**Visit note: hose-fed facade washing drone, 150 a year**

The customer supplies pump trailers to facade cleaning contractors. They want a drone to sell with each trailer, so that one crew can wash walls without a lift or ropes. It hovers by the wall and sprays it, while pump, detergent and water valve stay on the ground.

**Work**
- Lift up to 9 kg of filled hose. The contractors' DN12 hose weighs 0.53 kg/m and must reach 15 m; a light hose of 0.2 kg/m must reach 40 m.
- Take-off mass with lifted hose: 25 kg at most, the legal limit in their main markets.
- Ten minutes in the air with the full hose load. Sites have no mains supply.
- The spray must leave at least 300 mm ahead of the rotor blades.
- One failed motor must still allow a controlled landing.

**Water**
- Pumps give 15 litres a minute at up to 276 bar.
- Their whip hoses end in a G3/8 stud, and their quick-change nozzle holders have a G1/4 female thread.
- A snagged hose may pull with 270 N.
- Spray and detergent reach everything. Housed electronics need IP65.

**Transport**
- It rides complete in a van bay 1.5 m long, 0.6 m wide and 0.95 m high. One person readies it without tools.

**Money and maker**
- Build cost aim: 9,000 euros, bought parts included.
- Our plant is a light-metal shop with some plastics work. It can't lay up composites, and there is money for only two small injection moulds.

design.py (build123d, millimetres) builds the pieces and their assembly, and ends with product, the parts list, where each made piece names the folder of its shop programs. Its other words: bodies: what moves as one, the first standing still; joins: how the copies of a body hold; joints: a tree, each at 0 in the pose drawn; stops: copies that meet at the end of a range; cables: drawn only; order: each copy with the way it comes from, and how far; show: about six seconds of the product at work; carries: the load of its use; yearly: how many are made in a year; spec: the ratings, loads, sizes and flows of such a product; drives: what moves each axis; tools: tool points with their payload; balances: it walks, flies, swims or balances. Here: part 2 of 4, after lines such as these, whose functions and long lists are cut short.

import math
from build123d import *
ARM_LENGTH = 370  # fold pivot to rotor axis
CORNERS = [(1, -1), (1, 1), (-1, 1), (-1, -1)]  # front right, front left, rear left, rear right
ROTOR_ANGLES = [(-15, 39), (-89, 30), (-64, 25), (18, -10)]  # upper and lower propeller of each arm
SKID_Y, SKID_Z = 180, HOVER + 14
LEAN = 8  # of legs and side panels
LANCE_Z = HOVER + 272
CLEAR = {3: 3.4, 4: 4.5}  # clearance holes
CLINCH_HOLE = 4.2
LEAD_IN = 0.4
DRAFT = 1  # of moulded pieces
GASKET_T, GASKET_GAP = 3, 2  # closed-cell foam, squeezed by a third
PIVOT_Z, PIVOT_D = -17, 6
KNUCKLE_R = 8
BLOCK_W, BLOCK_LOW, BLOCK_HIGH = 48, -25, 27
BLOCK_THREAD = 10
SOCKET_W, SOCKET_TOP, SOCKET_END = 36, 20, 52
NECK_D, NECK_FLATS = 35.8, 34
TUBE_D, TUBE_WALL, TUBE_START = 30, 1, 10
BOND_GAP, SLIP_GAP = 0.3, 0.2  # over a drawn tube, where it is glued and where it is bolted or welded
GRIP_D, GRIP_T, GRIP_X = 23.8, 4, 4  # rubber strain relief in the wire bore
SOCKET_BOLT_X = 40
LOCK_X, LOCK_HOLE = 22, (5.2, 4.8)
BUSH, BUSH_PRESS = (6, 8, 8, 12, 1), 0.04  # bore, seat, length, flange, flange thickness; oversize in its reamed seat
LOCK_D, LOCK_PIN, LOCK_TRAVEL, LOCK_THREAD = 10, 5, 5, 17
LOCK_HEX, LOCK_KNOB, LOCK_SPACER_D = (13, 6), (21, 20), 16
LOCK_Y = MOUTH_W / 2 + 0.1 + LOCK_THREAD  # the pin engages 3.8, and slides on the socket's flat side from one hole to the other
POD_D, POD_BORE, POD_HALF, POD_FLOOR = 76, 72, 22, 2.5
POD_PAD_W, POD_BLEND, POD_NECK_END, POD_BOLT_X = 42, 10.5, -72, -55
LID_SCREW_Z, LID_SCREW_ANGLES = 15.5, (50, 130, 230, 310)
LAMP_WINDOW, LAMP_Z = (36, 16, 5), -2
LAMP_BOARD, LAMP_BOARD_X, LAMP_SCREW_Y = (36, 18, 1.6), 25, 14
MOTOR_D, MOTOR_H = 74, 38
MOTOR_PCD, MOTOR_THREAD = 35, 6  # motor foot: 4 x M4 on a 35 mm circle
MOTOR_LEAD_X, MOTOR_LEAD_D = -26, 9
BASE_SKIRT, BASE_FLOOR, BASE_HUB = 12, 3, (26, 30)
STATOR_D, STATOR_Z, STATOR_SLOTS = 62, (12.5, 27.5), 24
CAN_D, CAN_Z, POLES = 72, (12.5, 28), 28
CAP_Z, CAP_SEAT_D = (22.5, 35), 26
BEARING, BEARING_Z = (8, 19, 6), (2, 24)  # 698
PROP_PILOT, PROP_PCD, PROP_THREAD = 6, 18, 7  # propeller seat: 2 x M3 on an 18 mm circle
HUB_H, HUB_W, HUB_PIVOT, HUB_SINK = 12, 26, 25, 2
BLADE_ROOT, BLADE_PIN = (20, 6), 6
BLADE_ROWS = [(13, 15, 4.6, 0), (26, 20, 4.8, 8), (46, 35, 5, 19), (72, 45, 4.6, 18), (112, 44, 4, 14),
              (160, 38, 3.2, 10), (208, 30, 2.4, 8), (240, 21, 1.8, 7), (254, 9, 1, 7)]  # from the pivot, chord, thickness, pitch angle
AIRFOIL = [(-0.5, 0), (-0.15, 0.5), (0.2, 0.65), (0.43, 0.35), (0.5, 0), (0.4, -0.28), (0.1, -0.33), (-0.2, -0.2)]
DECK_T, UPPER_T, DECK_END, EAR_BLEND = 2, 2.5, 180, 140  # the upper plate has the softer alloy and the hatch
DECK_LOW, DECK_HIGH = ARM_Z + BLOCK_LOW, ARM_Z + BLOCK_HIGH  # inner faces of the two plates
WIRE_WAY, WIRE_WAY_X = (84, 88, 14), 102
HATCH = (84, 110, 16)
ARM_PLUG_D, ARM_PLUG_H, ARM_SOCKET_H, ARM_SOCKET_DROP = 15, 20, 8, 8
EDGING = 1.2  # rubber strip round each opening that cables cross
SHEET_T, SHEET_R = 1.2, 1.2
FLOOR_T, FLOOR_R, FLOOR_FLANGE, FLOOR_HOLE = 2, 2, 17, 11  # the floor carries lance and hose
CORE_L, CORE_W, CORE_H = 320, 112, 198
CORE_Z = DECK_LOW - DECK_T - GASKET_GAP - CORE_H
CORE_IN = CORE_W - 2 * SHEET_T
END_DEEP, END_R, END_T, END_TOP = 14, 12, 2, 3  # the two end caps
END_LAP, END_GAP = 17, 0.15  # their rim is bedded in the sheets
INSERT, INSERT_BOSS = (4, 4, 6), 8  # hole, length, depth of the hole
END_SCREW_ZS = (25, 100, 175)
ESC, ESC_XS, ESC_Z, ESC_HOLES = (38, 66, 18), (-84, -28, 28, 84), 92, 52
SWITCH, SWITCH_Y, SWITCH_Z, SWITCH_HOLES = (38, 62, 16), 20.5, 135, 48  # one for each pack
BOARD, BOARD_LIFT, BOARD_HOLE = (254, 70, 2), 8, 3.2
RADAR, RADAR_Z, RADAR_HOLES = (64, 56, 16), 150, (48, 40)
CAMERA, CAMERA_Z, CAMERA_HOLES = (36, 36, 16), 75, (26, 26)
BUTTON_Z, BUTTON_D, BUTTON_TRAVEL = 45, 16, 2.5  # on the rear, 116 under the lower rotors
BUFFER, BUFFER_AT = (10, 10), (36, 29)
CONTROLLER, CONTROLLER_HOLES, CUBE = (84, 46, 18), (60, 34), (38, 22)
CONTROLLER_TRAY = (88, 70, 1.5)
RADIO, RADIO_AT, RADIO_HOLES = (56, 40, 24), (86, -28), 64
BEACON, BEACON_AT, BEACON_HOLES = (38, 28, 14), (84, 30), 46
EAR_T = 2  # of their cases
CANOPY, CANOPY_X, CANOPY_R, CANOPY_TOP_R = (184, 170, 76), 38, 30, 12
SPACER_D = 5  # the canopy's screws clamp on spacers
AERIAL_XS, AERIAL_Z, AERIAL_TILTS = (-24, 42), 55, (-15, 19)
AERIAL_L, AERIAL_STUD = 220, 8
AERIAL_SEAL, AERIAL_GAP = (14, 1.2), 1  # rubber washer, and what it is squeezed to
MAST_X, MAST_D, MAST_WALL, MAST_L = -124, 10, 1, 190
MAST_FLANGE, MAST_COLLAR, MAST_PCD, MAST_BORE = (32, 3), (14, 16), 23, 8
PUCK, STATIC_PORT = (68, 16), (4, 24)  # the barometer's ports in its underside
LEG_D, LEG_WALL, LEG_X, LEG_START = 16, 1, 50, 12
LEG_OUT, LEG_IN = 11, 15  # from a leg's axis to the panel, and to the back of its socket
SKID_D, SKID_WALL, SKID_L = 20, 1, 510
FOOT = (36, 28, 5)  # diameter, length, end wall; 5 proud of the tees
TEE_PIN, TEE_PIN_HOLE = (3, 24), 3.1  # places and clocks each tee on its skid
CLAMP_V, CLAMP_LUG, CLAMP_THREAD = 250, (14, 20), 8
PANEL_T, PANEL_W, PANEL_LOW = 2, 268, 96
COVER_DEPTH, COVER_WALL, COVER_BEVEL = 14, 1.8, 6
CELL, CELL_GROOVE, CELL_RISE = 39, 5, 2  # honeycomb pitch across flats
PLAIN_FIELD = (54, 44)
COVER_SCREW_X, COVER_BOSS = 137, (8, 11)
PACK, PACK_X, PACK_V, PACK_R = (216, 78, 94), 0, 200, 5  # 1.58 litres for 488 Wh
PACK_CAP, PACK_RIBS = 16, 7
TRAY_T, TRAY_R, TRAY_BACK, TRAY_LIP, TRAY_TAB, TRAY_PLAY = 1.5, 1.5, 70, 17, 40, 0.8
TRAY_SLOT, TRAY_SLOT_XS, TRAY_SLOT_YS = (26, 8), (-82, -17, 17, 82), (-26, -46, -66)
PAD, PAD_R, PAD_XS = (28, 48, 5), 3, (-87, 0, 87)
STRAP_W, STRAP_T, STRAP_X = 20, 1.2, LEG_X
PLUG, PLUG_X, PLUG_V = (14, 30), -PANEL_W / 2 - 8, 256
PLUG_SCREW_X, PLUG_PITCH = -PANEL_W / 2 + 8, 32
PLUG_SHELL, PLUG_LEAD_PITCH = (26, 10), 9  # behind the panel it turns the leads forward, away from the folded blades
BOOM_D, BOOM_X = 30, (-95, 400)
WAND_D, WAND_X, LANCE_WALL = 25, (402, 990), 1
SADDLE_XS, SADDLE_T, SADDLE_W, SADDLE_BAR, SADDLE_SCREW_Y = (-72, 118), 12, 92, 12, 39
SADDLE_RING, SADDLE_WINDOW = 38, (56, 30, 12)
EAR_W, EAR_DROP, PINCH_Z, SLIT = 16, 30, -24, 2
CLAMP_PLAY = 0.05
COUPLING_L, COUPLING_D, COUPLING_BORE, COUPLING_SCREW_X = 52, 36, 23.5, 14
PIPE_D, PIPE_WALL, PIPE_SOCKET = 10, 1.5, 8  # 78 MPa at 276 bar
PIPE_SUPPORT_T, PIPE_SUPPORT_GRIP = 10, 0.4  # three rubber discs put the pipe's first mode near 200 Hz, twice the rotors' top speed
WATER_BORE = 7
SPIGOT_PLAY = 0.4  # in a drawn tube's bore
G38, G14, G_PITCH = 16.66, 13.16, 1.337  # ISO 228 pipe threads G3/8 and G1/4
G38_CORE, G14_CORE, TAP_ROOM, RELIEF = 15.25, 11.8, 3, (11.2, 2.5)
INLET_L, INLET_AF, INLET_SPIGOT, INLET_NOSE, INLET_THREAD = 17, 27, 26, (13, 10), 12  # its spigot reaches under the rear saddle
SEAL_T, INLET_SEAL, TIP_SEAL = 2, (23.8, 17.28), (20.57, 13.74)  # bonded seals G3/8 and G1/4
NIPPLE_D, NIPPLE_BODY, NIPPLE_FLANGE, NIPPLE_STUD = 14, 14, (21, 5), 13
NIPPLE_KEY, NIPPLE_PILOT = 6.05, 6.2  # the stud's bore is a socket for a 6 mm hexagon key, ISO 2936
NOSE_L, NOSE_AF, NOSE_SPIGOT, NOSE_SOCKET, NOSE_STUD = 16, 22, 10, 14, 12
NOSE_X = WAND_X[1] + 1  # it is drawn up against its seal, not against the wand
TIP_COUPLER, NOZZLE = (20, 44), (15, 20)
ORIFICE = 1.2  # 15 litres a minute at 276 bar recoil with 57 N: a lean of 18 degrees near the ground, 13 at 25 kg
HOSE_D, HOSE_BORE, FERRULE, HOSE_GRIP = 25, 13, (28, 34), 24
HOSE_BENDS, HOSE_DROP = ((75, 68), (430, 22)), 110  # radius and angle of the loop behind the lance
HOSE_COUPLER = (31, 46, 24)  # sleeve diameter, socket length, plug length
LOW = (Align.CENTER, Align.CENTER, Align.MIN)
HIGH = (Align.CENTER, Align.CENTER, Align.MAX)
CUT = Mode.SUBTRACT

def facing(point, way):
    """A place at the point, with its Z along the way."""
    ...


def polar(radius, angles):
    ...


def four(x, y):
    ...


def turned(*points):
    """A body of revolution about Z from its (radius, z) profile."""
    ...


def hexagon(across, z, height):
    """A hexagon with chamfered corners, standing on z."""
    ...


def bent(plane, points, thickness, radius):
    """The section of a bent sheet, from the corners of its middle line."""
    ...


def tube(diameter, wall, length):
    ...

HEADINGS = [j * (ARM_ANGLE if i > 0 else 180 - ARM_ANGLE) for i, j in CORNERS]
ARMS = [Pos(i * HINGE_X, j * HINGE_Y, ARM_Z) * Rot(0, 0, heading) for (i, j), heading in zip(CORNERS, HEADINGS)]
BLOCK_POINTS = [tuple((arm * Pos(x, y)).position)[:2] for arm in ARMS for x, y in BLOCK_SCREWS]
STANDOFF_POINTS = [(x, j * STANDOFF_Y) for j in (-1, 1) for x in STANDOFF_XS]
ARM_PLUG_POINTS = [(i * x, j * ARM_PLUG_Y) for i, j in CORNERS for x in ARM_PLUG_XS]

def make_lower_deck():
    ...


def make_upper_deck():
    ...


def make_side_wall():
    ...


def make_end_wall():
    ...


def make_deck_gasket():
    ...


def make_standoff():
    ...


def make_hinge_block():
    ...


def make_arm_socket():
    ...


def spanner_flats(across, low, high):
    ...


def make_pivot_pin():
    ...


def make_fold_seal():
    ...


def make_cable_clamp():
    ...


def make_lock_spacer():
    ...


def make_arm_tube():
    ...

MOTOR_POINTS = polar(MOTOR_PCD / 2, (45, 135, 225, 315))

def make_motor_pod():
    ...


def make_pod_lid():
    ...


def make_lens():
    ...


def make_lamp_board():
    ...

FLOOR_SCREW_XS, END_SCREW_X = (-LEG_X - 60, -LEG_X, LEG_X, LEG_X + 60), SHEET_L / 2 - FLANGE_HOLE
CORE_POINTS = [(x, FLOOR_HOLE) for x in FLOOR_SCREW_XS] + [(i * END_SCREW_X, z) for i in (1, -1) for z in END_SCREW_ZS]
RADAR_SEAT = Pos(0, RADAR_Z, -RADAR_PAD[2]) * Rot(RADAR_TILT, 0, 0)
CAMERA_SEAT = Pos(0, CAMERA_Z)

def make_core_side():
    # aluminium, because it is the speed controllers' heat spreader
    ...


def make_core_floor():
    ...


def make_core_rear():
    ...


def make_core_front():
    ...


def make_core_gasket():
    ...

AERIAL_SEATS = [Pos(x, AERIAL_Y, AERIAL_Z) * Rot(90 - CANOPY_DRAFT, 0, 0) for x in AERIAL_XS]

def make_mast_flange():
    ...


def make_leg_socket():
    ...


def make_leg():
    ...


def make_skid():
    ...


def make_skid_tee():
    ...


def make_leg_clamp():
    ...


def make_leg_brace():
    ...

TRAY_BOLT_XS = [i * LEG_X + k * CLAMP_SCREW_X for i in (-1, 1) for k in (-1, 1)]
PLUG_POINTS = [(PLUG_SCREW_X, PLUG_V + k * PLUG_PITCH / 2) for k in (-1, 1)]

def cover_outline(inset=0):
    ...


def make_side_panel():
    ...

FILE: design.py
def honeycomb(inset):
    """The raised cells of a cover, with the plain field in their middle."""
    step = CELL * math.cos(math.radians(30))
    cells = [(i * step, (j + i % 2 / 2) * CELL) for i in range(-4, 5) for j in range(-3, 4)]
    field = [(x, y) for x, y in cells if (x / PLAIN_FIELD[0]) ** 2 + (y / PLAIN_FIELD[1]) ** 2 < 1]
    with BuildSketch() as plain:
        with Locations(*field):
            RegularPolygon(CELL / 2 + 0.01, 6, major_radius=False)
        offset(amount=-CELL_GROOVE / 2 - inset, kind=Kind.INTERSECTION)
    with BuildSketch() as pattern:
        add(plain.sketch)
        with Locations(*[cell for cell in cells if cell not in field]):
            RegularPolygon((CELL - CELL_GROOVE) / 2 - inset, 6, major_radius=False)
        add(cover_outline(COVER_BEVEL + CELL_GROOVE + inset), mode=Mode.INTERSECT)
        with Locations((-COVER_SCREW_X, 0), (COVER_SCREW_X, 0)):
            Circle(COVER_BOSS[1] / 2 + 1 + inset, mode=CUT)
    return [cell for cell in pattern.faces() if min(cell.bounding_box().size.X, cell.bounding_box().size.Y) > 6]


def cover_form(inset):
    """The cover as a solid: its outside, or so far inside it."""
    deep = COVER_DEPTH - CELL_RISE - inset
    with BuildPart() as form:
        extrude(cover_outline(inset), amount=deep, taper=DRAFT)
        chamfer(form.faces().sort_by(Axis.Z)[-1].edges(), COVER_BEVEL - 0.6 * inset)
        extrude([Pos(0, 0, deep) * cell for cell in honeycomb(inset)], amount=CELL_RISE, dir=(0, 0, 1))
    return form.part


def make_honeycomb_cover():
    deep, slope = COVER_DEPTH - CELL_RISE, math.tan(math.radians(DRAFT))
    boss, bore = COVER_BOSS[0] / 2, CLEAR[4] / 2
    with BuildPart() as cover:
        add(cover_form(0))
        add(cover_form(COVER_WALL), mode=CUT)
        with Locations((-COVER_SCREW_X, 0), (COVER_SCREW_X, 0)):
            Cone(boss, boss + deep * slope, deep, align=LOW)
            Cone(bore + deep * slope, bore, deep, align=LOW, mode=CUT)
    return cover.part


TRAY_DEEP = 2 * TRAY_T + PAD[2] + PACK[1] + TRAY_PLAY  # over both bends
TRAY_HALF = PACK[0] / 2 + TRAY_PLAY - TRAY_R  # where the bends of the end tabs begin
TRAY_WINDOW = (STRAP_W + 2, 8)


def make_battery_tray():
    t, wide, reach = TRAY_T, *TRAY_WINDOW
    x = TRAY_HALF + TRAY_R + t / 2
    with BuildPart() as tray:
        extrude(bent(Plane.YZ, [(-t / 2, TRAY_BACK), (-t / 2, t / 2), (t / 2 - TRAY_DEEP, t / 2), (t / 2 - TRAY_DEEP, TRAY_LIP)], t, TRAY_R), amount=TRAY_HALF, both=True)
        extrude(bent(Plane.XZ.offset(TRAY_DEEP / 2), [(-x, TRAY_LIP), (-x, t / 2), (x, t / 2), (x, TRAY_LIP)], t, TRAY_R), amount=TRAY_TAB / 2, both=True)
        with BuildSketch():
            with Locations(*[(x, y) for x in TRAY_SLOT_XS for y in TRAY_SLOT_YS]):
                SlotOverall(*TRAY_SLOT)
        extrude(amount=t, mode=CUT)
        with Locations((-STRAP_X, 0, 0), (STRAP_X, 0, 0)):
            Box(wide, 2 * reach, 2 * reach, mode=CUT)  # the strap passes through the bend
        with Locations(*[facing((x, 0, CLAMP_V - PACK_V + t), (0, 1, 0)) for x in TRAY_BOLT_XS]):
            Cylinder(CLEAR[4] / 2, 2 * t, mode=CUT)
    return tray.part


def make_battery_pad():
    with BuildPart() as pad:
        with BuildSketch():
            RectangleRounded(*PAD[:2], PAD_R)
        extrude(amount=PAD[2])
    return pad.part


# ================================================================ lance (Z along the lance for round pieces)
SADDLE_DROP = CORE_Z - LANCE_Z


def pinch_ring(diameter):
    """A ring with the two ears of a pinch clamp under it."""
    with BuildSketch() as ring:
        Circle(diameter / 2)
        RectangleRounded(EAR_W, EAR_DROP, 2, align=(Align.CENTER, Align.MAX))
        fillet([v for v in ring.vertices() if abs(math.hypot(v.X, v.Y) - diameter / 2) < 0.01 and abs(abs(v.X) - EAR_W / 2) < 0.01], 5.5)
    return ring.sketch


def saddle_outline():
    with BuildSketch() as outline:
        add(pinch_ring(SADDLE_RING))
        corner, r = Vector(SADDLE_W / 2, SADDLE_DROP - SADDLE_BAR), SADDLE_RING / 2
        (x, y), = polar(r, [math.degrees(math.atan2(corner.Y, corner.X) - math.acos(r / corner.length))])
        Polygon((x, y), (corner.X, corner.Y), (corner.X, SADDLE_DROP), (-corner.X, SADDLE_DROP), (-corner.X, corner.Y), (-x, y), align=None)
    return outline.sketch


def saddle_window():
    with BuildSketch() as window:
        with Locations((0, SADDLE_WINDOW[1] - 1)):
            SlotOverall(SADDLE_WINDOW[0], SADDLE_WINDOW[2] + 2)
    return window.sketch


def pinch(body, length, xs, toward=1):
    """The body with the slit between its ears, and a clearance and a tapped hole for each pinch screw, which points toward this side."""
    with BuildPart() as clamp:
        add(body)
        Box(length, SLIT, EAR_DROP, align=HIGH, mode=CUT)
        with Locations(*[facing((x, 0, PINCH_Z), (0, toward, 0)) for x in xs]):
            Cylinder(CLEAR[4] / 2, EAR_W, align=HIGH, mode=CUT)
            Cylinder(2, EAR_W, align=LOW, mode=CUT)
    return clamp.part


def make_lance_saddle():
    with BuildPart() as saddle:
        with BuildSketch(Plane.YZ):
            add(saddle_outline())
            add(saddle_window(), mode=CUT)
            Circle((BOOM_D + CLAMP_PLAY) / 2, mode=CUT)
        extrude(amount=SADDLE_T / 2, both=True)
        with Locations((0, -SADDLE_SCREW_Y, SADDLE_DROP), (0, SADDLE_SCREW_Y, SADDLE_DROP)):
            Hole(2, BLOCK_THREAD)
    return pinch(saddle.part, SADDLE_T, [0])


COUPLING_WEB = WAND_X[0] - BOOM_X[1]


def make_lance_coupling():
    end, web, boom, wand = COUPLING_L / 2, COUPLING_WEB / 2, (BOOM_D + CLAMP_PLAY) / 2, (WAND_D + CLAMP_PLAY) / 2
    with BuildPart() as coupling:
        extrude(Plane.YZ * pinch_ring(COUPLING_D), amount=end, both=True)
        with BuildSketch():
            Polygon((-end, 0), (-end, boom + LEAD_IN), (LEAD_IN - end, boom), (-web, boom), (-web, COUPLING_BORE / 2), (web, COUPLING_BORE / 2), (web, wand),
                    (end - LEAD_IN, wand), (end, wand + LEAD_IN), (end, 0), align=None)
        revolve(axis=Axis.X, mode=CUT)
    return pinch(coupling.part, COUPLING_L, [-COUPLING_SCREW_X, COUPLING_SCREW_X], -1)


def make_boom():
    return tube(BOOM_D, LANCE_WALL, BOOM_X[1] - BOOM_X[0])


def make_wand():
    return tube(WAND_D, LANCE_WALL, WAND_X[1] - WAND_X[0])


INLET_END = INLET_SPIGOT + INLET_NOSE[1]
NIPPLE_X = NOSE_X - NOSE_SPIGOT - SEAL_T - NIPPLE_BODY
PIPE_X = (BOOM_X[0] + INLET_END - PIPE_SOCKET, NIPPLE_X + PIPE_SOCKET)
PIPE_SEAT = (PIPE_D + SLIP_GAP) / 2
PIPE_SUPPORT_XS = [PIPE_X[0] + n * (PIPE_X[1] - PIPE_X[0]) / 4 for n in (1, 2, 3)]


def make_lance_pipe():
    return tube(PIPE_D, PIPE_WALL, PIPE_X[1] - PIPE_X[0])


def pipe_support(sleeve):
    outside, bore = sleeve - 2 * LANCE_WALL + PIPE_SUPPORT_GRIP, PIPE_D - PIPE_SUPPORT_GRIP
    return tube(outside, (outside - bore) / 2, PIPE_SUPPORT_T)


def make_boom_support():
    return pipe_support(BOOM_D)


def make_wand_support():
    return pipe_support(WAND_D)


def make_inlet():
    r, spigot, nose, c = BOOM_D / 2, (BOOM_D - SPIGOT_PLAY) / 2 - LANCE_WALL, INLET_NOSE[0] / 2, LEAD_IN
    port = INLET_THREAD - INLET_L
    with BuildPart() as inlet:
        add(turned((G38 / 2, -INLET_L), (r - c, -INLET_L), (r, c - INLET_L), (r, 0), (spigot, 0), (spigot, INLET_SPIGOT - c), (spigot - c, INLET_SPIGOT), (nose, INLET_SPIGOT),
                   (nose, INLET_END), (PIPE_SEAT, INLET_END), (PIPE_SEAT, INLET_END - PIPE_SOCKET), (WATER_BORE / 2, INLET_END - PIPE_SOCKET),
                   (WATER_BORE / 2, port + TAP_ROOM), (G38_CORE / 2, port + TAP_ROOM), (G38_CORE / 2, port), (G38 / 2, port)))  # G3/8 port
        add(spanner_flats(INLET_AF, -INLET_L, -4), mode=CUT)
    return inlet.part


def make_nipple():
    r, flange, face, end = NIPPLE_D / 2, NIPPLE_FLANGE[0] / 2, NIPPLE_BODY, NIPPLE_BODY + NIPPLE_STUD
    back, neck, relief = face - NIPPLE_FLANGE[1], RELIEF[0] / 2, face + RELIEF[1]
    with BuildPart() as nipple:
        add(turned((PIPE_SEAT, 0), (r, 0), (r, back), (flange, back), (flange, face), (neck, face), (neck, relief), (G14 / 2, relief), (G14 / 2, end - 1), (G14 / 2 - 1, end),
                   (NIPPLE_PILOT / 2, end), (NIPPLE_PILOT / 2, face), (WATER_BORE / 2, face), (WATER_BORE / 2, PIPE_SOCKET), (PIPE_SEAT, PIPE_SOCKET)))  # G1/4 stud, with a face for a bonded seal
        with BuildSketch(Plane.XY.offset(face)):
            RegularPolygon(NIPPLE_KEY / 2, 6, major_radius=False)  # a key through the nose's bore holds the nipple while the nose is tightened to 20 N m
        extrude(amount=NIPPLE_STUD, mode=CUT)
    return nipple.part


def make_nose():
    r, spigot, end, c = WAND_D / 2, (WAND_D - SPIGOT_PLAY) / 2 - LANCE_WALL, NOSE_L + NOSE_STUD, LEAD_IN
    port = NOSE_SOCKET - NOSE_SPIGOT
    with BuildPart() as nose:
        add(turned((G14 / 2, -NOSE_SPIGOT), (spigot - c, -NOSE_SPIGOT), (spigot, c - NOSE_SPIGOT), (spigot, 0), (r, 0), (r, NOSE_L - 2), (r - 2, NOSE_L),
                   (RELIEF[0] / 2, NOSE_L), (RELIEF[0] / 2, NOSE_L + RELIEF[1]), (G14 / 2, NOSE_L + RELIEF[1]), (G14 / 2, end - 1), (G14 / 2 - 1, end), (WATER_BORE / 2, end),
                   (WATER_BORE / 2, port + TAP_ROOM), (G14_CORE / 2, port + TAP_ROOM), (G14_CORE / 2, port), (G14 / 2, port)))  # G1/4 port and stud
        add(spanner_flats(NOSE_AF, 3, NOSE_L), mode=CUT)
    return nose.part


# ================================================================ bought: motors and propellers
def make_motor_base():
    r, (hub, top), seat = MOTOR_D / 2, BASE_HUB, BEARING[1] / 2
    low, high = BEARING_Z[0] + BEARING[2], BEARING_Z[1]
    with BuildPart() as base:
        add(turned((seat, 0), (r - 1.5, 0), (r, 1.5), (r, BASE_SKIRT), (r - 1.5, BASE_SKIRT), (r - 1.5, BASE_FLOOR), (MOTOR_PCD / 2 + 3, BASE_FLOOR),
                   (MOTOR_PCD / 2 + 3, MOTOR_THREAD + 1), (hub / 2, MOTOR_THREAD + 1), (hub / 2, top), (seat, top), (seat, high), (seat - 1, high), (seat - 1, low), (seat, low)))
        with Locations(*MOTOR_POINTS):
            Cylinder(2, MOTOR_THREAD, align=LOW, mode=CUT)
        with Locations((MOTOR_LEAD_X, 0)):
            Cylinder(MOTOR_LEAD_D / 2 - 0.5, BASE_FLOOR, align=LOW, mode=CUT)
    return base.part


def make_motor_stator():
    (low, high), r, hub = STATOR_Z, STATOR_D / 2, BASE_HUB[0] / 2
    with BuildPart() as stator:
        add(turned((hub, low), (r - 11, low), (r - 10, low - 3), (r - 2, low - 3), (r - 1.5, low), (r, low), (r, high), (r - 1.5, high), (r - 2, high + 3), (r - 10, high + 3), (r - 11, high), (hub, high)))
        with PolarLocations(r - 5, STATOR_SLOTS):
            Box(13, 1.2, 2 * MOTOR_H, mode=CUT)
    return stator.part


def make_motor_bearing():
    return tube(BEARING[1], (BEARING[1] - BEARING[0]) / 2, BEARING[2])


def make_motor_grommet():
    r = MOTOR_LEAD_D / 2
    return turned((3.1, -POD_FLOOR - 1.5), (r - 0.6, -POD_FLOOR - 1.5), (r - 0.1, -POD_FLOOR), (r - 0.1, 0), (r - 0.5, 0), (r - 0.5, BASE_FLOOR), (r + 0.5, BASE_FLOOR), (r + 0.5, BASE_FLOOR + 1), (3.1, BASE_FLOOR + 1))


def make_motor_can():
    with BuildPart() as can:
        with BuildSketch(Plane.XY.offset(CAN_Z[0])):
            Circle(CAN_D / 2)
            Circle(CAN_D / 2 - 2, mode=CUT)
            with PolarLocations(STATOR_D / 2 + 0.4, POLES):
                Rectangle(3, 5.6, align=(Align.MIN, Align.CENTER))  # magnets
        extrude(amount=CAN_Z[1] - CAN_Z[0])
    return can.part


def make_motor_cap():
    r, (low, top), shaft, seat = MOTOR_D / 2, CAP_Z, BEARING[0] / 2 - 0.02, CAP_SEAT_D / 2
    under = BASE_HUB[1] + 0.5
    with BuildPart() as cap:
        add(turned((0, 0.5), (shaft + 1.5, 0.5), (shaft + 1.5, BEARING_Z[0] - 0.05), (shaft, BEARING_Z[0] - 0.05), (shaft, BASE_HUB[1] + 0.05), (shaft + 1.5, BASE_HUB[1] + 0.05), (shaft + 1.5, under),
                   (seat, under), (seat, top - 1.5), (r - 6, top - 3), (CAN_D / 2 - 2, CAN_Z[1]), (CAN_D / 2, CAN_Z[1]), (CAN_D / 2, low), (r, low), (r, top - 5), (r - 1.5, top - 2.5), (r - 5, top - 1),
                   (seat, top + 0.5), (seat, MOTOR_H), (PROP_PILOT / 2, MOTOR_H), (PROP_PILOT / 2, MOTOR_H + 5), (PROP_PILOT / 2 - 0.5, MOTOR_H + 5.5), (0, MOTOR_H + 5.5)))
        with Locations((0, -PROP_PCD / 2, MOTOR_H), (0, PROP_PCD / 2, MOTOR_H)):
            Hole(1.5, PROP_THREAD)
    return cap.part


def make_propeller_hub():
    eye, thick = BLADE_ROOT
    with BuildPart() as hub:
        with BuildSketch():
            SlotCenterToCenter(2 * HUB_PIVOT, eye + 1)
            Circle(HUB_W / 2)
        extrude(amount=HUB_H)
        with Locations(*[(i * (HUB_W / 2 + HUB_PIVOT + 0.5), 0, HUB_H / 2) for i in (-1, 1)]):
            Box(2 * HUB_PIVOT, HUB_W, thick + 0.04, mode=CUT)
        with Locations((-HUB_PIVOT, 0), (HUB_PIVOT, 0)):
            Cylinder(BLADE_PIN / 2, HUB_H, align=LOW)
            add(turned((0, HUB_H), (5, HUB_H), (5, HUB_H + 1), (3.5, HUB_H + 2.5), (0, HUB_H + 2.5)))
        Cylinder(PROP_PILOT / 2 + 0.02, HUB_H, align=LOW, mode=CUT)
        with Locations((0, -PROP_PCD / 2, HUB_H), (0, PROP_PCD / 2, HUB_H)):
            CounterBoreHole(1.6, 3, HUB_SINK)
    return hub.part


def blade(hand):
    """A blade along X from its pivot. With hand 1 its leading edge is toward +Y, and it turns anticlockwise seen from above."""
    eye, thick = BLADE_ROOT
    with BuildPart() as body:
        for x, chord, depth, pitch in BLADE_ROWS:
            with BuildSketch(Plane.YZ.offset(x)):
                with BuildLine():
                    points = [Vector(u * chord, (v - 0.15) * depth).rotate(Axis.Z, pitch) for u, v in AIRFOIL]
                    Spline(*[(hand * p.X, p.Y) for p in points], periodic=True)
                make_face()
        loft()
        with BuildSketch():
            Circle(eye / 2)
            Rectangle(BLADE_ROWS[0][0] + 4, eye - 2, align=(Align.MIN, Align.CENTER))
            Circle(BLADE_PIN / 2 + 0.03, mode=CUT)
        extrude(amount=thick / 2, both=True)
    return body.part


def make_ccw_blade():
    return blade(1)


def make_cw_blade():
    return blade(-1)


# ================================================================ bought: electrics
def cased(size, holes=(), depth=6):
    """A sealed case standing on z = 0, with tapped M3 holes in its foot."""
    with BuildPart() as case:
        with BuildSketch():
            RectangleRounded(*size[:2], 4)
        extrude(amount=size[2])
        chamfer(case.faces().sort_by(Axis.Z)[-1].edges(), 1.5)
        for point in holes:
            with Locations(point):
                Cylinder(1.5, depth, align=LOW, mode=CUT)
    return case.part


def eared(size, pitch):
    """A sealed case with two ears, which is screwed down from above."""
    with BuildPart() as case:
        add(cased(size))
        with BuildSketch():
            RectangleRounded(pitch + 8, 14, 4)
            with GridLocations(pitch, 0, 2, 1):
                Circle(CLEAR[3] / 2, mode=CUT)
        extrude(amount=EAR_T)
    return case.part


FEET = {"Speed controller": [(0, k * ESC_HOLES / 2) for k in (-1, 1)], "Pack switch": [(0, k * SWITCH_HOLES / 2) for k in (-1, 1)],
        "Flight controller": four(CONTROLLER_HOLES[0] / 2, CONTROLLER_HOLES[1] / 2), "Satellite antenna": polar(MAST_PCD / 2, (0, 120, 240)),
        "Radar": four(RADAR_HOLES[0] / 2, RADAR_HOLES[1] / 2), "Camera": four(CAMERA_HOLES[0] / 2, CAMERA_HOLES[1] / 2)}


def finned(size, holes):
    with BuildPart() as unit:
        add(cased(size, holes))
        with Locations((0, 0, size[2])), GridLocations(5, 0, 6, 1):
            Box(2.5, size[1], 6, mode=CUT)
    return unit.part


def make_speed_controller():
    return finned(ESC, FEET["Speed controller"])


def make_pack_switch():
    return finned(SWITCH, FEET["Pack switch"])


def make_motor_socket():
    r, top = ARM_PLUG_D / 2, DECK_T + ARM_SOCKET_H
    with BuildPart() as socket:
        add(turned((0, -ARM_SOCKET_DROP), (r - 1, -ARM_SOCKET_DROP), (r - 1, -1.5), (r + 1.3, -1.5), (r + 1.3, 0), (r, 0), (r, DECK_T + 0.1),
                   (r + 0.5, DECK_T + 0.1), (r, DECK_T + 3), (r, top), (r - 1.2, top), (r - 1.2, -1), (0, -1)))  # its barbs snap into the deck
        with Locations((0, 0, 0.2)), PolarLocations(r, 4, 45):
            Box(4, 2, top, align=LOW, mode=CUT)  # these slots free the barbs and take the plug's key
    return socket.part


def make_motor_plug():
    r, top = ARM_PLUG_D / 2, DECK_T + ARM_SOCKET_H
    with BuildPart() as plug:
        add(turned((0, 0), (r - 1.7, 0), (r - 1.2, 0.5), (r - 1.2, top), (r, top), (r, top + 2), (r - 0.7, top + 4), (r, ARM_PLUG_H - 1), (r - 1, ARM_PLUG_H), (0, ARM_PLUG_H)))
        with Locations(Rot(0, 0, 45) * Pos(r - 1.2, 0, DECK_T)):
            Box(2, 1.8, ARM_SOCKET_H, align=LOW)  # key
    return plug.part


def make_flight_controller():
    with BuildPart() as unit:
        add(cased(CONTROLLER, FEET["Flight controller"]))
        with BuildSketch(Plane.XY.offset(CONTROLLER[2])):
            RectangleRounded(CUBE[0], CUBE[0], 3)  # heated housing of the inertial sensors
        extrude(amount=CUBE[1])
        with Locations((0, 0, CONTROLLER[2])), GridLocations(CONTROLLER[0] - 24, 12, 2, 3):
            Box(5, 9, 8, mode=CUT)  # keyed sockets
    return unit.part


def make_radio():
    with BuildPart() as unit:
        add(eared(RADIO, RADIO_HOLES))
        with Locations((0, 0, RADIO[2])), GridLocations(0, 5, 1, 6):
            Box(RADIO[0], 2.5, 6, mode=CUT)
    return unit.part


def make_beacon():
    return eared(BEACON, BEACON_HOLES)


def make_radar():
    with BuildPart() as unit:
        add(cased(RADAR, FEET["Radar"]))
        with BuildSketch(Plane.XY.offset(RADAR[2])):
            RectangleRounded(RADAR[0] - 14, RADAR[1] - 14, 6)  # radome
        extrude(amount=3, taper=30)
    return unit.part


def make_camera():
    z = CAMERA[2]
    with BuildPart() as unit:
        add(cased(CAMERA, FEET["Camera"]))
        add(turned((0, z), (10, z), (10, z + 10), (8, z + 10), (7, z + 8), (0, z + 9)))
    return unit.part


def make_satellite_antenna():
    with BuildPart() as puck:
        Cylinder(PUCK[0] / 2, PUCK[1], align=LOW)
        fillet(puck.edges().filter_by(GeomType.CIRCLE).sort_by(Axis.Z)[-1], 8)
        chamfer(puck.faces().sort_by(Axis.Z)[0].edges(), 2)
        with Locations(*FEET["Satellite antenna"]):
            Cylinder(1.5, 6, align=LOW, mode=CUT)
        with PolarLocations(STATIC_PORT[1], 3, 60):
            Cylinder(STATIC_PORT[0] / 2, 3, align=LOW, mode=CUT)
    return puck.part


def make_rod_antenna():
    with BuildPart() as aerial:
        add(turned((0, -12), (AERIAL_STUD / 2, -12), (AERIAL_STUD / 2, 0), (7, 0), (7, 18), (5, 20), (0, 20)))
        with Locations(facing((0, 0, 12), (0, 1, 0))):
            add(turned((0, 0), (5.5, 0), (5.5, 40), (5, 42), (3.5, AERIAL_L - 2), (2, AERIAL_L), (0, AERIAL_L)))
    return aerial.part


def make_button_body():
    with BuildPart() as body:
        add(turned((0, -26), (7, -26), (7, -15), (BUTTON_D / 2, -15), (BUTTON_D / 2, 0), (9, 0), (9, 1.2), (8.2, 2), (6.1, 2), (6.1, -0.6 - BUTTON_TRAVEL), (0, -0.6 - BUTTON_TRAVEL)))
        with Locations((0, 0, -26)), GridLocations(4, 0, 3, 1):
            Box(0.5, 2.8, 7, align=HIGH)
    return body.part


def make_button():
    return turned((0, -0.5), (6, -0.5), (6, 2), (5.7, 2.3), (0, 2.3))


def make_button_nut():
    with BuildPart() as ring:
        with BuildSketch(Plane.XY.offset(-END_T)):
            RegularPolygon(9, 6, major_radius=False)
            Circle(BUTTON_D / 2 + 0.04, mode=CUT)
        extrude(amount=-3)
    return ring.part


def make_battery():
    with BuildPart() as pack:
        with BuildSketch(Plane.YZ):
            RectangleRounded(*PACK[1:], PACK_R)
        extrude(amount=PACK[0] / 2, both=True)
        fillet(pack.faces().filter_by(Axis.X).edges(), 3)
        with BuildSketch(*[Plane.YZ.offset((PACK[0] - 2 * PACK_CAP) * (n / PACK_RIBS - 0.5)) for n in range(PACK_RIBS + 1)]):
            Rectangle(2 * PACK[1], 2 * PACK[2])
            RectangleRounded(PACK[1] - 2, PACK[2] - 2, PACK_R - 1, mode=CUT)  # seams of the two end caps, and the ribs between them
        extrude(amount=0.8, both=True, mode=CUT)
    return pack.part


def make_strap():
    back, front, top = -TRAY_T - PAD[2], -TRAY_DEEP, TRAY_T + PACK[2]
    with BuildSketch(mode=Mode.PRIVATE) as girth:
        Polygon((front, 0), (back, 0), (back, top), (back - PACK[1], top), (back - PACK[1], top - PACK_R), (front, TRAY_LIP), align=None)
        fillet(girth.vertices().group_by(Axis.Y)[0], TRAY_R + TRAY_T)
        fillet(girth.vertices().group_by(Axis.Y)[-1], PACK_R - 0.1)
    with BuildPart() as strap:
        with BuildSketch(Plane.YZ):
            offset(girth.sketch, amount=STRAP_T)
            add(girth.sketch, mode=CUT)
        extrude(amount=STRAP_W / 2, both=True)
        with Locations((0, back - PACK[1] / 2, top + STRAP_T)):
            Box(STRAP_W + 6, 14, 3, align=LOW)  # buckle
    return strap.part


def make_power_socket():
    (wide, high), (long, deep), back = PLUG, PLUG_SHELL, -PANEL_T - PLUG_SHELL[1]
    with BuildPart() as socket:
        with BuildSketch(Plane.XY.offset(-PANEL_T)):
            RectangleRounded(wide, high, 5)
        extrude(amount=PANEL_T + 14)
        with BuildSketch(Plane.XZ):
            Polygon((-wide / 2, -PANEL_T), (-wide / 2, back + 7), (7 - wide / 2, back), (long, back), (long, -PANEL_T), align=None)
        extrude(amount=high / 2, both=True)
        with BuildSketch(Plane.XY.offset(-PANEL_T)):
            with Locations((PLUG_SCREW_X - PLUG_X, 0)):
                SlotCenterToCenter(PLUG_PITCH, 8, rotation=90)
        extrude(amount=2 - deep)
        with Locations(*[(x - PLUG_X, y - PLUG_V, -PANEL_T) for x, y in PLUG_POINTS]):
            Hole(1.5, 7)
        with BuildSketch(Plane.XY.offset(4)):
            RectangleRounded(wide - 3, high - 3, 3.5)
        extrude(amount=10, mode=CUT)
        with BuildSketch(Plane.XZ):
            Polygon((-wide / 2, 8.1), (-wide / 2, 12), (-wide / 2 - 0.8, 9), (-wide / 2 - 0.8, 8.1), align=None)  # catch
        extrude(amount=4, both=True)
    return socket.part


def make_power_plug():
    with BuildPart() as plug:
        with BuildSketch(Plane.XY.offset(4)):
            RectangleRounded(PLUG[0] - 3, PLUG[1] - 3, 3.5)
        extrude(amount=10)
        with BuildSketch(Plane.XY.offset(14)):
            RectangleRounded(*PLUG, 5)
        extrude(amount=20)
        with Locations(*[(i * PLUG[0] / 2, 0, z) for i in (-1, 1) for z in (20, 24, 28)]):
            Box(1.6, PLUG[1] - 12, 1.6, mode=CUT)  # grip
        with BuildSketch(Plane.XZ):
            with Locations((-PLUG[0] / 2, 0)):
                Polygon((1, 21), (1, 23), (-1, 23), (-2, 31), (-3.4, 31), (-2.4, 22), (-2.4, 5), (-1, 5), (-0.1, 7), (-0.1, 8), (-1, 8), (-1, 21), align=None)  # thumb latch
        extrude(amount=4, both=True)
    return plug.part


def make_cable_gland():
    with BuildPart() as gland:
        add(turned((0, -7), (5.3, -7), (6, -6.3), (6, 0), (7.2, 0), (7.2, 15), (6.3, 19), (4.7, 21), (0, 21)))
        add(hexagon(15, 1, 4))
        add(hexagon(15, 6, 7.5))
        Cylinder(3.3, 50, mode=CUT)
    return gland.part


def make_mast_grommet():
    r = MAST_BORE / 2 + 0.1
    return turned((2.1, -1.5), (r + 2, -1.5), (r + 2, 0), (r, 0), (r, UPPER_T + MAST_FLANGE[1]), (2.1, UPPER_T + MAST_FLANGE[1]))


def edging(wide, long, corner, sheet):
    with BuildPart() as strip:
        for grow, z, high in ((EDGING, -EDGING, EDGING), (0, 0, sheet), (EDGING, sheet, EDGING)):
            with BuildSketch(Plane.XY.offset(z)):
                RectangleRounded(wide + 2 * grow, long + 2 * grow, corner + grow)
                RectangleRounded(wide - 2 * EDGING, long - 2 * EDGING, corner - EDGING, mode=CUT)
            extrude(amount=high)
    return strip.part


def make_wire_way_edging():
    return edging(*WIRE_WAY, DECK_T)

def make_hatch_edging():
    return edging(*HATCH, UPPER_T)


def make_vent():
    with BuildPart() as vent:
        add(turned((0, -8), (6, -8), (6, 0), (7.5, 0), (7.5, 6), (6, 7.5), (0, 7.5)))
        add(hexagon(17, 0, 3.5))
        Cylinder(3, 8, align=HIGH, mode=CUT)
    return vent.part


# ================================================================ bought: water
def bonded_seal(outside, bore):
    return tube(outside, (outside - bore) / 2, SEAL_T)


def make_inlet_seal():
    return bonded_seal(*INLET_SEAL)


def make_tip_seal():
    return bonded_seal(*TIP_SEAL)


def make_tip_coupler():
    r, end = TIP_COUPLER[0] / 2, TIP_COUPLER[1]
    with BuildPart() as coupler:
        add(hexagon(19, 0, 14))
        add(turned((0, 14), (8, 14), (8, 20), (r, 20), (r, 24), (r - 0.6, 25), (r - 0.6, 33), (r, 34), (r, end - 3), (8, end - 2), (8, end), (0, end)))
        add(turned((0, 0), (G14 / 2, 0), (G14 / 2, NOSE_STUD + 1), (WATER_BORE / 2, NOSE_STUD + 1), (WATER_BORE / 2, end - 16), (6, end - 16), (6, end - 8), (5.5, end - 7), (5.5, end - 5), (6, end - 4), (6, end), (0, end)), mode=CUT)
    return coupler.part


def make_nozzle():
    r, end = NOZZLE[0] / 2, NOZZLE[1]
    with BuildPart() as nozzle:
        add(turned((3.5, -16), (5.5, -16), (6, -15), (6, -8), (5.5, -7), (5.5, -5), (6, -4), (6, 0), (r, 0), (r, end - 8), (r - 2, end), (ORIFICE / 2, end), (ORIFICE / 2, end - 5), (3.5, end - 9)))
        with Locations((0, 0, end)):
            Box(NOZZLE[0], 1.6, 3, mode=CUT)  # the slot that spreads the fan
    return nozzle.part


HOSE_REACH = sum(r * (math.sin(math.radians(a + b)) - math.sin(math.radians(a))) for (r, b), a in zip(HOSE_BENDS, (0, HOSE_BENDS[0][1])))
HOSE_FALL = sum(r * (math.cos(math.radians(a)) - math.cos(math.radians(a + b))) for (r, b), a in zip(HOSE_BENDS, (0, HOSE_BENDS[0][1]))) + HOSE_DROP
HOSE_X = BOOM_X[0] - INLET_L - SEAL_T - FERRULE[1]
COUPLER_Z = LANCE_Z - HOSE_FALL - FERRULE[1] - HOSE_COUPLER[2]
SUPPLY_L = COUPLER_Z - HOSE_COUPLER[1] - FERRULE[1]


def make_whip_hose():
    with BuildPart() as hose:
        with BuildLine(Plane.XZ) as path:
            Line((HOSE_GRIP, 0), (0, 0))
            JernArc((0, 0), (-1, 0), *HOSE_BENDS[0])
            CenterArc((HOSE_BENDS[1][0] - HOSE_REACH, HOSE_DROP - HOSE_FALL), HOSE_BENDS[1][0], 180 - HOSE_BENDS[1][1], HOSE_BENDS[1][1])
            Line((-HOSE_REACH, HOSE_DROP - HOSE_FALL), (-HOSE_REACH, -HOSE_FALL - HOSE_GRIP))
        with BuildSketch(Plane.YZ.offset(HOSE_GRIP)):
            Circle(HOSE_D / 2)
            Circle(HOSE_BORE / 2, mode=CUT)
        sweep(path=path.wire())
    return hose.part


def make_supply_hose():
    return tube(HOSE_D, (HOSE_D - HOSE_BORE) / 2, SUPPLY_L + HOSE_GRIP)


def hose_end(across, z, height, *rest):
    """A crimped ferrule that begins at z = 0, the rest of its fitting, and a hexagon."""
    r, end = FERRULE[0] / 2, FERRULE[1]
    crimps = [p for at in (6, 13, 20) for p in ((r, at), (r - 0.6, at + 1), (r - 0.6, at + 3), (r, at + 4))]
    with BuildPart() as fitting:
        add(hexagon(across, end + z, height))
        Cylinder(9, 6 * end, mode=CUT)
        add(turned((HOSE_BORE / 2 - 1, 0), (HOSE_BORE / 2, 0), (HOSE_BORE / 2, HOSE_GRIP), (HOSE_D / 2, HOSE_GRIP), (HOSE_D / 2, 0), (r - 0.6, 0), (r, 1), *crimps,
                   (r, end - 8), (r - 3, end - 7), *[(x, end + at) for x, at in rest]))
    return fitting.part


def make_hose_stud():
    return hose_end(24, -7, 7, (10, -7), (10, 0), (G38 / 2, 0), (G38 / 2, INLET_THREAD), (HOSE_BORE / 2 - 1, INLET_THREAD))


def make_hose_plug():
    end = HOSE_COUPLER[2]
    return hose_end(24, 2, 12, (10, -7), (10, end), (8, end), (8, end + 5), (7.4, end + 6), (7.4, end + 8), (8, end + 9), (8, end + 19), (7, end + 20), (HOSE_BORE / 2 - 1, end + 20))


def make_hose_socket():
    r, end = HOSE_COUPLER[0] / 2, HOSE_COUPLER[1]
    return hose_end(27, 0, 12, (11, -7), (11, 14), (r, 16), (r, 22), (r - 0.8, 23), (r - 0.8, 35), (r, 36), (r, end - 3), (12, end - 2), (12, end), (8, end),
                    (8, end - 5), (7.4, end - 6), (7.4, end - 8), (8, end - 9), (8, end - 20), (HOSE_BORE / 2 - 1, end - 20))  # its ring of balls drops into the plug's groove


# ================================================================ bought: small parts
def button_screw(d, length):
    with BuildPart() as screw:
        with BuildSketch(Plane.XZ):
            with BuildLine():
                Polyline((0.39 * d, 0.55 * d), (0, 0.55 * d), (0, -length), (0.39 * d, -length), (d / 2, 0.12 * d - length), (d / 2, 0), (0.95 * d, 0), (0.95 * d, 0.08 * d))
                RadiusArc((0.95 * d, 0.08 * d), (0.39 * d, 0.55 * d), -1.1 * d)
            make_face()
        revolve(axis=Axis.Z)
        with BuildSketch(Plane.XY.offset(0.55 * d)):
            RegularPolygon(d / 4 + 0.25, 6, major_radius=False)
        extrude(amount=-0.33 * d, mode=CUT)
    return screw.part


def cap_screw(d, length):
    r = 0.75 * d + 0.5
    with BuildPart() as screw:
        add(turned((0, -length), (0.39 * d, -length), (d / 2, 0.12 * d - length), (d / 2, 0), (r, 0), (r, 0.9 * d), (0.9 * r, d), (0, d)))
        with BuildSketch(Plane.XY.offset(d)):
            RegularPolygon(d / 4 + 0.5, 6, major_radius=False)
        extrude(amount=-0.55 * d, mode=CUT)
    return screw.part


def make_thumb_screw():
    with BuildPart() as screw:
        add(turned((0, -16), (1.6, -16), (2, -15.5), (2, 0), (4, 0), (4, 6), (7.6, 6), (8, 6.4), (8, 9.1), (7.6, 9.5), (0, 9.5)))
        with Locations((0, 0, 6)), PolarLocations(8, 24):
            Box(0.8, 0.8, 4, align=LOW, mode=CUT)  # knurl
    return screw.part


def make_core_insert():
    return turned((1.5, -INSERT[1]), (INSERT[0] / 2, -INSERT[1]), (INSERT[0] / 2, 0), (1.5, 0))


def make_tee_pin():
    (d, length), c = TEE_PIN, 0.3
    return turned((0, 0), (d / 2 - c, 0), (d / 2, c), (d / 2, length - c), (d / 2 - c, length), (0, length))


def make_lamp_screw():
    return turned((0, -6.5), (0.2, -6.5), (1.1, -4.7), (1.1, 0), (2.1, 0), (2.1, 1), (1.4, 1.8), (0, 1.8))


def nut(d, across, height, collar=0):
    with BuildPart() as body:
        add(hexagon(across, 0, height))
        if collar:
            add(turned((0, height), (0.47 * across, height), (0.47 * across, height + collar - 0.5), (0.4 * across, height + collar), (0, height + collar)))
        Cylinder(d / 2, 4 * height, mode=CUT)
    return body.part


def make_clinch_nut():
    return turned((1.5, -0.9), (CLINCH_HOLE / 2, -0.9), (CLINCH_HOLE / 2, 0), (3.15, 0), (3.15, 1.5), (1.5, 1.5))


def make_canopy_spacer():
    return tube(SPACER_D, (SPACER_D - 3.2) / 2, GASKET_GAP)


def make_board_standoff():
    return tube(CLINCH_HOLE, 0.6, BOARD_LIFT)


def make_antenna_seal():
    return tube(AERIAL_SEAL[0], (AERIAL_SEAL[0] - AERIAL_STUD) / 2, AERIAL_SEAL[1])


def make_pivot_bush():
    bore, outside, length, flange, t = BUSH
    return turned((bore / 2, t - length), (outside / 2 - 0.3, t - length), ((outside + BUSH_PRESS) / 2, t - length + 0.5), ((outside + BUSH_PRESS) / 2, 0),
                  (flange / 2, 0), (flange / 2, t), (bore / 2, t))


def make_lock_body():
    with BuildPart() as body:
        Cylinder(LOCK_D / 2, LOCK_THREAD, align=HIGH)
        chamfer(body.edges().group_by(Axis.Z)[0], 0.6)
        add(hexagon(LOCK_HEX[0], 0, LOCK_HEX[1]))
        Cylinder(LOCK_PIN / 2 + 0.03, 4 * LOCK_THREAD, mode=CUT)
    return body.part


def make_lock_pin():
    low, r, high, tip = LOCK_HEX[1] + 0.3, LOCK_KNOB[0] / 2, LOCK_KNOB[1], -LOCK_THREAD - LOCK_TRAVEL
    with BuildPart() as plunger:
        add(turned((0, tip), (LOCK_PIN / 2 - 0.4, tip), (LOCK_PIN / 2, tip + 0.4), (LOCK_PIN / 2, low), (0, low)))
        with BuildSketch(Plane.XZ):
            with BuildLine():
                neck = Spline((0.62 * r, low), (0.94 * r, low + 0.55 * high), tangents=((-0.1, 1), (1, 0.9)))
                rim = ThreePointArc(neck @ 1, (r, low + 0.65 * high), (0.93 * r, low + 0.76 * high))
                crown = Spline(rim @ 1, (0, low + high), tangents=((-0.6, 0.5), (-1, 0)))
                Polyline(crown @ 1, (0, low), neck @ 0)
            make_face()
        revolve(axis=Axis.Z)
    return plunger.part


def make_buffer():
    r, high = BUFFER[0] / 2, BUFFER[1]
    return turned((0, -10), (2, -10), (2, 0), (r, 0), (r, high), (2, high), (2, high + 10), (0, high + 10))


def make_skid_foot():
    d, length, wall = FOOT
    with BuildPart() as foot:
        Cylinder(d / 2, length, align=LOW)
        fillet(foot.edges().filter_by(GeomType.CIRCLE), 3)
        with Locations((0, 0, length)):
            Hole(0.97 * SKID_D / 2, length - wall)  # stretches over the skid
    return foot.part


# ================================================================ places
UP, DOWN = (0, 0, 1), (0, 0, -1)
FLIP = Rot(180, 0, 0)
PODS = [arm * Pos(ARM_LENGTH, 0, 0) for arm in ARMS]
MOTORS = [pod * turn * Pos(0, 0, POD_HALF) for pod in PODS for turn in (Rot(0, 0, 0), FLIP)]
SPINS = [angle - heading for heading, pair in zip(HEADINGS, ROTOR_ANGLES) for angle in pair]  # each hub against its arm
HANDS = [hand * i * j for i, j in CORNERS for hand in (-1, 1)]  # 1: anticlockwise seen from above
ROTORS = [motor * Rot(0, 0, spin * (-1) ** n) for n, (motor, spin) in enumerate(zip(MOTORS, SPINS))]
BLADES = [PODS[n // 2] * Rot(0, 0, spin + turn) * Pos(HUB_PIVOT, 0, (-1) ** n * (POD_HALF + MOTOR_H + HUB_H / 2)) for n, spin in enumerate(SPINS) for turn in (0, 180)]
LAMPS = [pod * Plane((LAMP_BOARD_X - LAMP_BOARD[2], 0, LAMP_Z), x_dir=(0, 1, 0), z_dir=(1, 0, 0)).location for pod in PODS]
CROSS_BOLTS = [arm * Pos(x, 0, 0) for arm in ARMS for x in (SOCKET_BOLT_X, ARM_LENGTH + POD_BOLT_X)]
LOCKS = [arm * facing((LOCK_X, i * j * LOCK_Y, PIVOT_Z), (0, i * j, 0)) for arm, (i, j) in zip(ARMS, CORNERS)]  # each knob points to its side cover
ARM_PLUGS = [Pos(x, y, DECK_LOW - DECK_T) for x, y in ARM_PLUG_POINTS]

TOP = DECK_HIGH + UPPER_T
CORE = Pos(0, 0, CORE_Z)
CORE_SIDES = [CORE * Rot(0, 0, turn) * Pos(0, -CORE_W / 2, 0) for turn in (0, 180)]
CORE_ENDS = [CORE * Plane((i * CORE_L / 2, 0, 0), x_dir=(0, -i, 0), z_dir=(-i, 0, 0)).location for i in (1, -1)]
ESCS = [CORE * Plane((x, j * CORE_IN / 2, ESC_Z), x_dir=(j, 0, 0), z_dir=(0, -j, 0)).location for i, j in CORNERS for x in (i * ESC_XS[3], i * ESC_XS[2])]
SWITCHES = [CORE_ENDS[1] * Pos(j * SWITCH_Y, SWITCH_Z, END_T) for j in (-1, 1)]
SENSOR_SEATS = {"Radar": CORE_ENDS[0] * RADAR_SEAT, "Camera": CORE_ENDS[0] * CAMERA_SEAT}
BRACES = [side * Pos(i * LEG_X, 0, FLOOR_HOLE) for side in CORE_SIDES for i in (-1, 1)]
BOARD_AT = CORE * Pos(0, 0, BOARD_LIFT)
TRAY_Z = DECK_LOW + BUFFER[1]
CONTROLLER_AT = Pos(0, 0, TRAY_Z + CONTROLLER_TRAY[2])
CANOPY_AT = Pos(CANOPY_X, 0, TOP + GASKET_GAP)
AERIALS = [CANOPY_AT * seat * Pos(0, 0, AERIAL_GAP) * Rot(0, 0, -tilt) for seat, tilt in zip(AERIAL_SEATS, AERIAL_TILTS)]
BUTTON_PLACE = CORE_ENDS[1] * Pos(0, BUTTON_Z) * FLIP
PUCK_Z = TOP + MAST_L + 2 * MAST_FLANGE[1]

SIDES = [Rot(0, 0, turn) * Pos(0, -SKID_Y, SKID_Z) * Rot(-LEAN, 0, 0) for turn in (0, 180)]  # right, left
FACES = [side * Plane.XZ.offset(LEG_OUT + PANEL_T).location for side in SIDES]  # the panels' outer faces
AHEAD = (1, -1)  # which way a side's X points
LEGS = [side * Pos(i * LEG_X, 0, 0) for side in SIDES for i in (-1, 1)]
TRAYS = [side * Pos(0, -LEG_OUT - PANEL_T, PACK_V - TRAY_T) for side in SIDES]
PACKS = [tray * Pos(PACK_X, -TRAY_T - PAD[2] - PACK[1] / 2, TRAY_T + PACK[2] / 2) for tray in TRAYS]
PLUGS = [face * Pos(s * PLUG_X, PLUG_V) * Rot(0, 0, 90 - 90 * s) for face, s in zip(FACES, AHEAD)]


def on_lance(x):
    return Pos(x, 0, LANCE_Z) * Rot(0, 0, 90) * Rot(90, 0, 0)


TIP_X = NOSE_X + NOSE_L + SEAL_T
COUPLING_AT = Pos(BOOM_X[1] + COUPLING_WEB / 2, 0, LANCE_Z) * FLIP
DROP_X = HOSE_X - HOSE_REACH

if __name__ == "__main__":
    lower_deck, upper_deck, side_wall, end_wall, standoff = make_lower_deck(), make_upper_deck(), make_side_wall(), make_end_wall(), make_standoff()
    hinge_block, arm_socket, pivot_pin, lock_spacer, arm_tube = make_hinge_block(), make_arm_socket(), make_pivot_pin(), make_lock_spacer(), make_arm_tube()
    motor_pod, pod_lid, lens, lamp_board = make_motor_pod(), make_pod_lid(), make_lens(), make_lamp_board()
    core_side, mast_flange, lance_saddle, cable_clamp = make_core_side(), make_mast_flange(), make_lance_saddle(), make_cable_clamp()
    leg_socket, leg, skid, skid_tee, leg_clamp = make_leg_socket(), make_leg(), make_skid(), make_skid_tee(), make_leg_clamp()
    side_panel, honeycomb_cover, battery_tray, battery_pad = make_side_panel(), make_honeycomb_cover(), make_battery_tray(), make_battery_pad()
    motor_base, motor_stator, motor_bearing, motor_can, motor_cap = make_motor_base(), make_motor_stator(), make_motor_bearing(), make_motor_can(), make_motor_cap()
    propeller_hub, ccw_blade, cw_blade, speed_controller, rod_antenna = make_propeller_hub(), make_ccw_blade(), make_cw_blade(), make_speed_controller(), make_rod_antenna()
    battery, strap, power_socket, power_plug, cable_gland = make_battery(), make_strap(), make_power_socket(), make_power_plug(), make_cable_gland()
    pivot_bush, antenna_seal, lock_body, lock_pin, buffer, skid_foot = make_pivot_bush(), make_antenna_seal(), make_lock_body(), make_lock_pin(), make_buffer(), make_skid_foot()
    fold_seal, wire_way_edging, canopy_spacer, deck_gasket, leg_brace = make_fold_seal(), make_wire_way_edging(), make_canopy_spacer(), make_deck_gasket(), make_leg_brace()
    motor_socket, motor_plug, pack_switch, core_insert, vent = make_motor_socket(), make_motor_plug(), make_pack_switch(), make_core_insert(), make_vent()
    tee_pin, tip_seal, wand_support = make_tee_pin(), make_tip_seal(), make_wand_support()
    clinch_nut, board_standoff, lamp_screw, motor_grommet = make_clinch_nut(), make_board_standoff(), make_lamp_screw(), make_motor_grommet()
    m3x6, m3x8, m3x10, m3x12, m4x8, m4x10, m4x20, m4x30 = (button_screw(*size) for size in ((3, 6), (3, 8), (3, 10), (3, 12), (4, 8), (4, 10), (4, 20), (4, 30)))
    cap3x16, cap4x16, cap4x40 = cap_screw(3, 16), cap_screw(4, 16), cap_screw(4, 40)
    nut4, nut5, nut8, nut12 = nut(4, 7, 3.2, 1.8), nut(5, 8, 4.7, 1.5), nut(8, 13, 4), nut(12, 18, 5)

    assembly = Compound(children=[
        Pos(0, 0, DECK_LOW - DECK_T) * lower_deck,  # Lower deck-1
        Pos(0, 0, DECK_HIGH) * upper_deck,  # Upper deck-1
        *[Pos(i * WIRE_WAY_X, 0, DECK_LOW - DECK_T) * wire_way_edging for i in (-1, 1)],  # Wire way edging
        Pos(0, 0, DECK_HIGH) * make_hatch_edging(),  # Hatch edging-1
        *[Rot(0, 0, turn) * Pos(0, 0, DECK_LOW + GASKET_GAP) * side_wall for turn in (180, 0)],  # Side wall
        *[Rot(0, 0, turn) * Pos(0, 0, DECK_LOW + GASKET_GAP) * end_wall for turn in (0, 180)],  # End wall
        *[Pos(0, 0, z) * deck_gasket for z in (DECK_LOW, DECK_HIGH - GASKET_T)],  # Deck gasket
        *[place * motor_socket for place in ARM_PLUGS],  # Motor socket
        *[place * motor_plug for place in ARM_PLUGS],  # Motor plug
        *[Pos(x, y, DECK_LOW) * standoff for x, y in STANDOFF_POINTS],  # Standoff
        *[Pos(x, y, TOP) * m3x10 for x, y in STANDOFF_POINTS],  # Standoff screw
        *[arm * hinge_block for arm in ARMS],  # Hinge block
        *[facing((x, y, z), way) * m4x10 for z, way in ((DECK_LOW - DECK_T, DOWN), (TOP, UP)) for x, y in BLOCK_POINTS],  # Block screw
        *[arm * facing((0, -i * j * BLOCK_W / 2, PIVOT_Z), (0, -i * j, 0)) * pivot_pin for arm, (i, j) in zip(ARMS, CORNERS)],  # Pivot pin
        *[arm * facing((0, i * j * BLOCK_W / 2, PIVOT_Z), (0, i * j, 0)) * nut5 for arm, (i, j) in zip(ARMS, CORNERS)],  # Pivot nut
        *[lock * lock_body for lock in LOCKS],  # Lock body
        *[lock * FLIP * lock_spacer for lock in LOCKS],  # Lock spacer
        *[lock * lock_pin for lock in LOCKS],  # Lock pin

        *[arm * arm_socket for arm in ARMS],  # Arm socket
        *[arm * facing((0, j * SOCKET_W / 2, PIVOT_Z), (0, j, 0)) * pivot_bush for arm in ARMS for j in (-1, 1)],  # Pivot bush
        *[arm * Plane.YZ.offset(GRIP_X).location * cable_clamp for arm in ARMS],  # Cable clamp
        *[arm * Plane.YZ.offset(GASKET_GAP - KNUCKLE_R - GASKET_T).location * fold_seal for arm in ARMS],  # Fold seal
        *[arm * Plane.YZ.offset(TUBE_START).location * arm_tube for arm in ARMS],  # Arm tube
        *[place * Pos(0, 0, NECK_FLATS / 2) * cap4x40 for place in CROSS_BOLTS],  # Tube bolt
        *[place * facing((0, 0, -NECK_FLATS / 2), DOWN) * nut4 for place in CROSS_BOLTS],  # Tube nut
        *[pod * motor_pod for pod in PODS],  # Motor pod
        *[pod * pod_lid for pod in PODS],  # Pod lid
        *[pod * facing((x, y, LID_SCREW_Z), (x, y, 0)) * m3x6 for pod in PODS for x, y in polar(POD_D / 2, LID_SCREW_ANGLES)],  # Lid screw
        *[pod * Pos(0, 0, LAMP_Z) * lens for pod in PODS[:2]],  # Green lens
        *[pod * Pos(0, 0, LAMP_Z) * lens for pod in PODS[2:]],  # Red lens
        *[lamp * lamp_board for lamp in LAMPS],  # Lamp board
        *[lamp * facing((i * LAMP_SCREW_Y, 0, 0), DOWN) * lamp_screw for lamp in LAMPS for i in (-1, 1)],  # Lamp screw
        *[motor * motor_base for motor in MOTORS],  # Motor base
        *[motor * motor_stator for motor in MOTORS],  # Motor stator
        *[motor * Pos(0, 0, z) * motor_bearing for motor in MOTORS for z in BEARING_Z],  # Motor bearing
        *[motor * Pos(MOTOR_LEAD_X, 0) * motor_grommet for motor in MOTORS],  # Motor grommet
        *[motor * facing((x, y, -POD_FLOOR), DOWN) * m4x8 for motor in MOTORS for x, y in MOTOR_POINTS],  # Motor screw
        *[rotor * motor_can for rotor in ROTORS],  # Motor can
        *[rotor * motor_cap for rotor in ROTORS],  # Motor cap
        *[rotor * Pos(0, 0, MOTOR_H) * propeller_hub for rotor in ROTORS],  # Propeller hub
        *[rotor * Pos(0, j * PROP_PCD / 2, MOTOR_H + HUB_H - HUB_SINK) * cap3x16 for rotor in ROTORS for j in (-1, 1)],  # Propeller screw
        *[place * ccw_blade for n, place in enumerate(BLADES) if HANDS[n // 2] > 0],  # CCW blade
        *[place * cw_blade for n, place in enumerate(BLADES) if HANDS[n // 2] < 0],  # CW blade

        *[place * core_side for place in CORE_SIDES],  # Core side
        CORE * make_core_floor(),  # Core floor-1
        CORE_ENDS[0] * make_core_front(),  # Core front-1
        CORE_ENDS[1] * make_core_rear(),  # Core rear-1
        *[CORE * facing((x, j * (CORE_IN / 2 - FLOOR_T), FLOOR_HOLE), (0, -j, 0)) * clinch_nut for x in FLOOR_SCREW_XS for j in (-1, 1)],  # Core nut
        *[CORE * facing((i * END_SCREW_X, j * (CORE_IN / 2 - END_GAP), z), (0, j, 0)) * core_insert for i in (1, -1) for z in END_SCREW_ZS for j in (-1, 1)],  # Core insert
        *[CORE * facing((x, j * CORE_W / 2, z), (0, j, 0)) * m3x6 for j in (-1, 1) for x, z in CORE_POINTS if abs(x) != LEG_X],  # Core screw
        CORE * Pos(0, 0, CORE_H) * make_core_gasket(),  # Core gasket-1
        *[CORE * Pos(x, y, CORE_H) * canopy_spacer for x, y in STANDOFF_POINTS],  # Core spacer
        *[CORE * facing((x, y, CORE_H - SHEET_T), DOWN) * m3x12 for x, y in STANDOFF_POINTS],  # Flange screw
        *[place * speed_controller for place in ESCS],  # Speed controller
        *[place * facing((x, y, -SHEET_T), DOWN) * m3x6 for place in ESCS for x, y in FEET["Speed controller"]],  # Speed controller screw
        *[place * pack_switch for place in SWITCHES],  # Pack switch
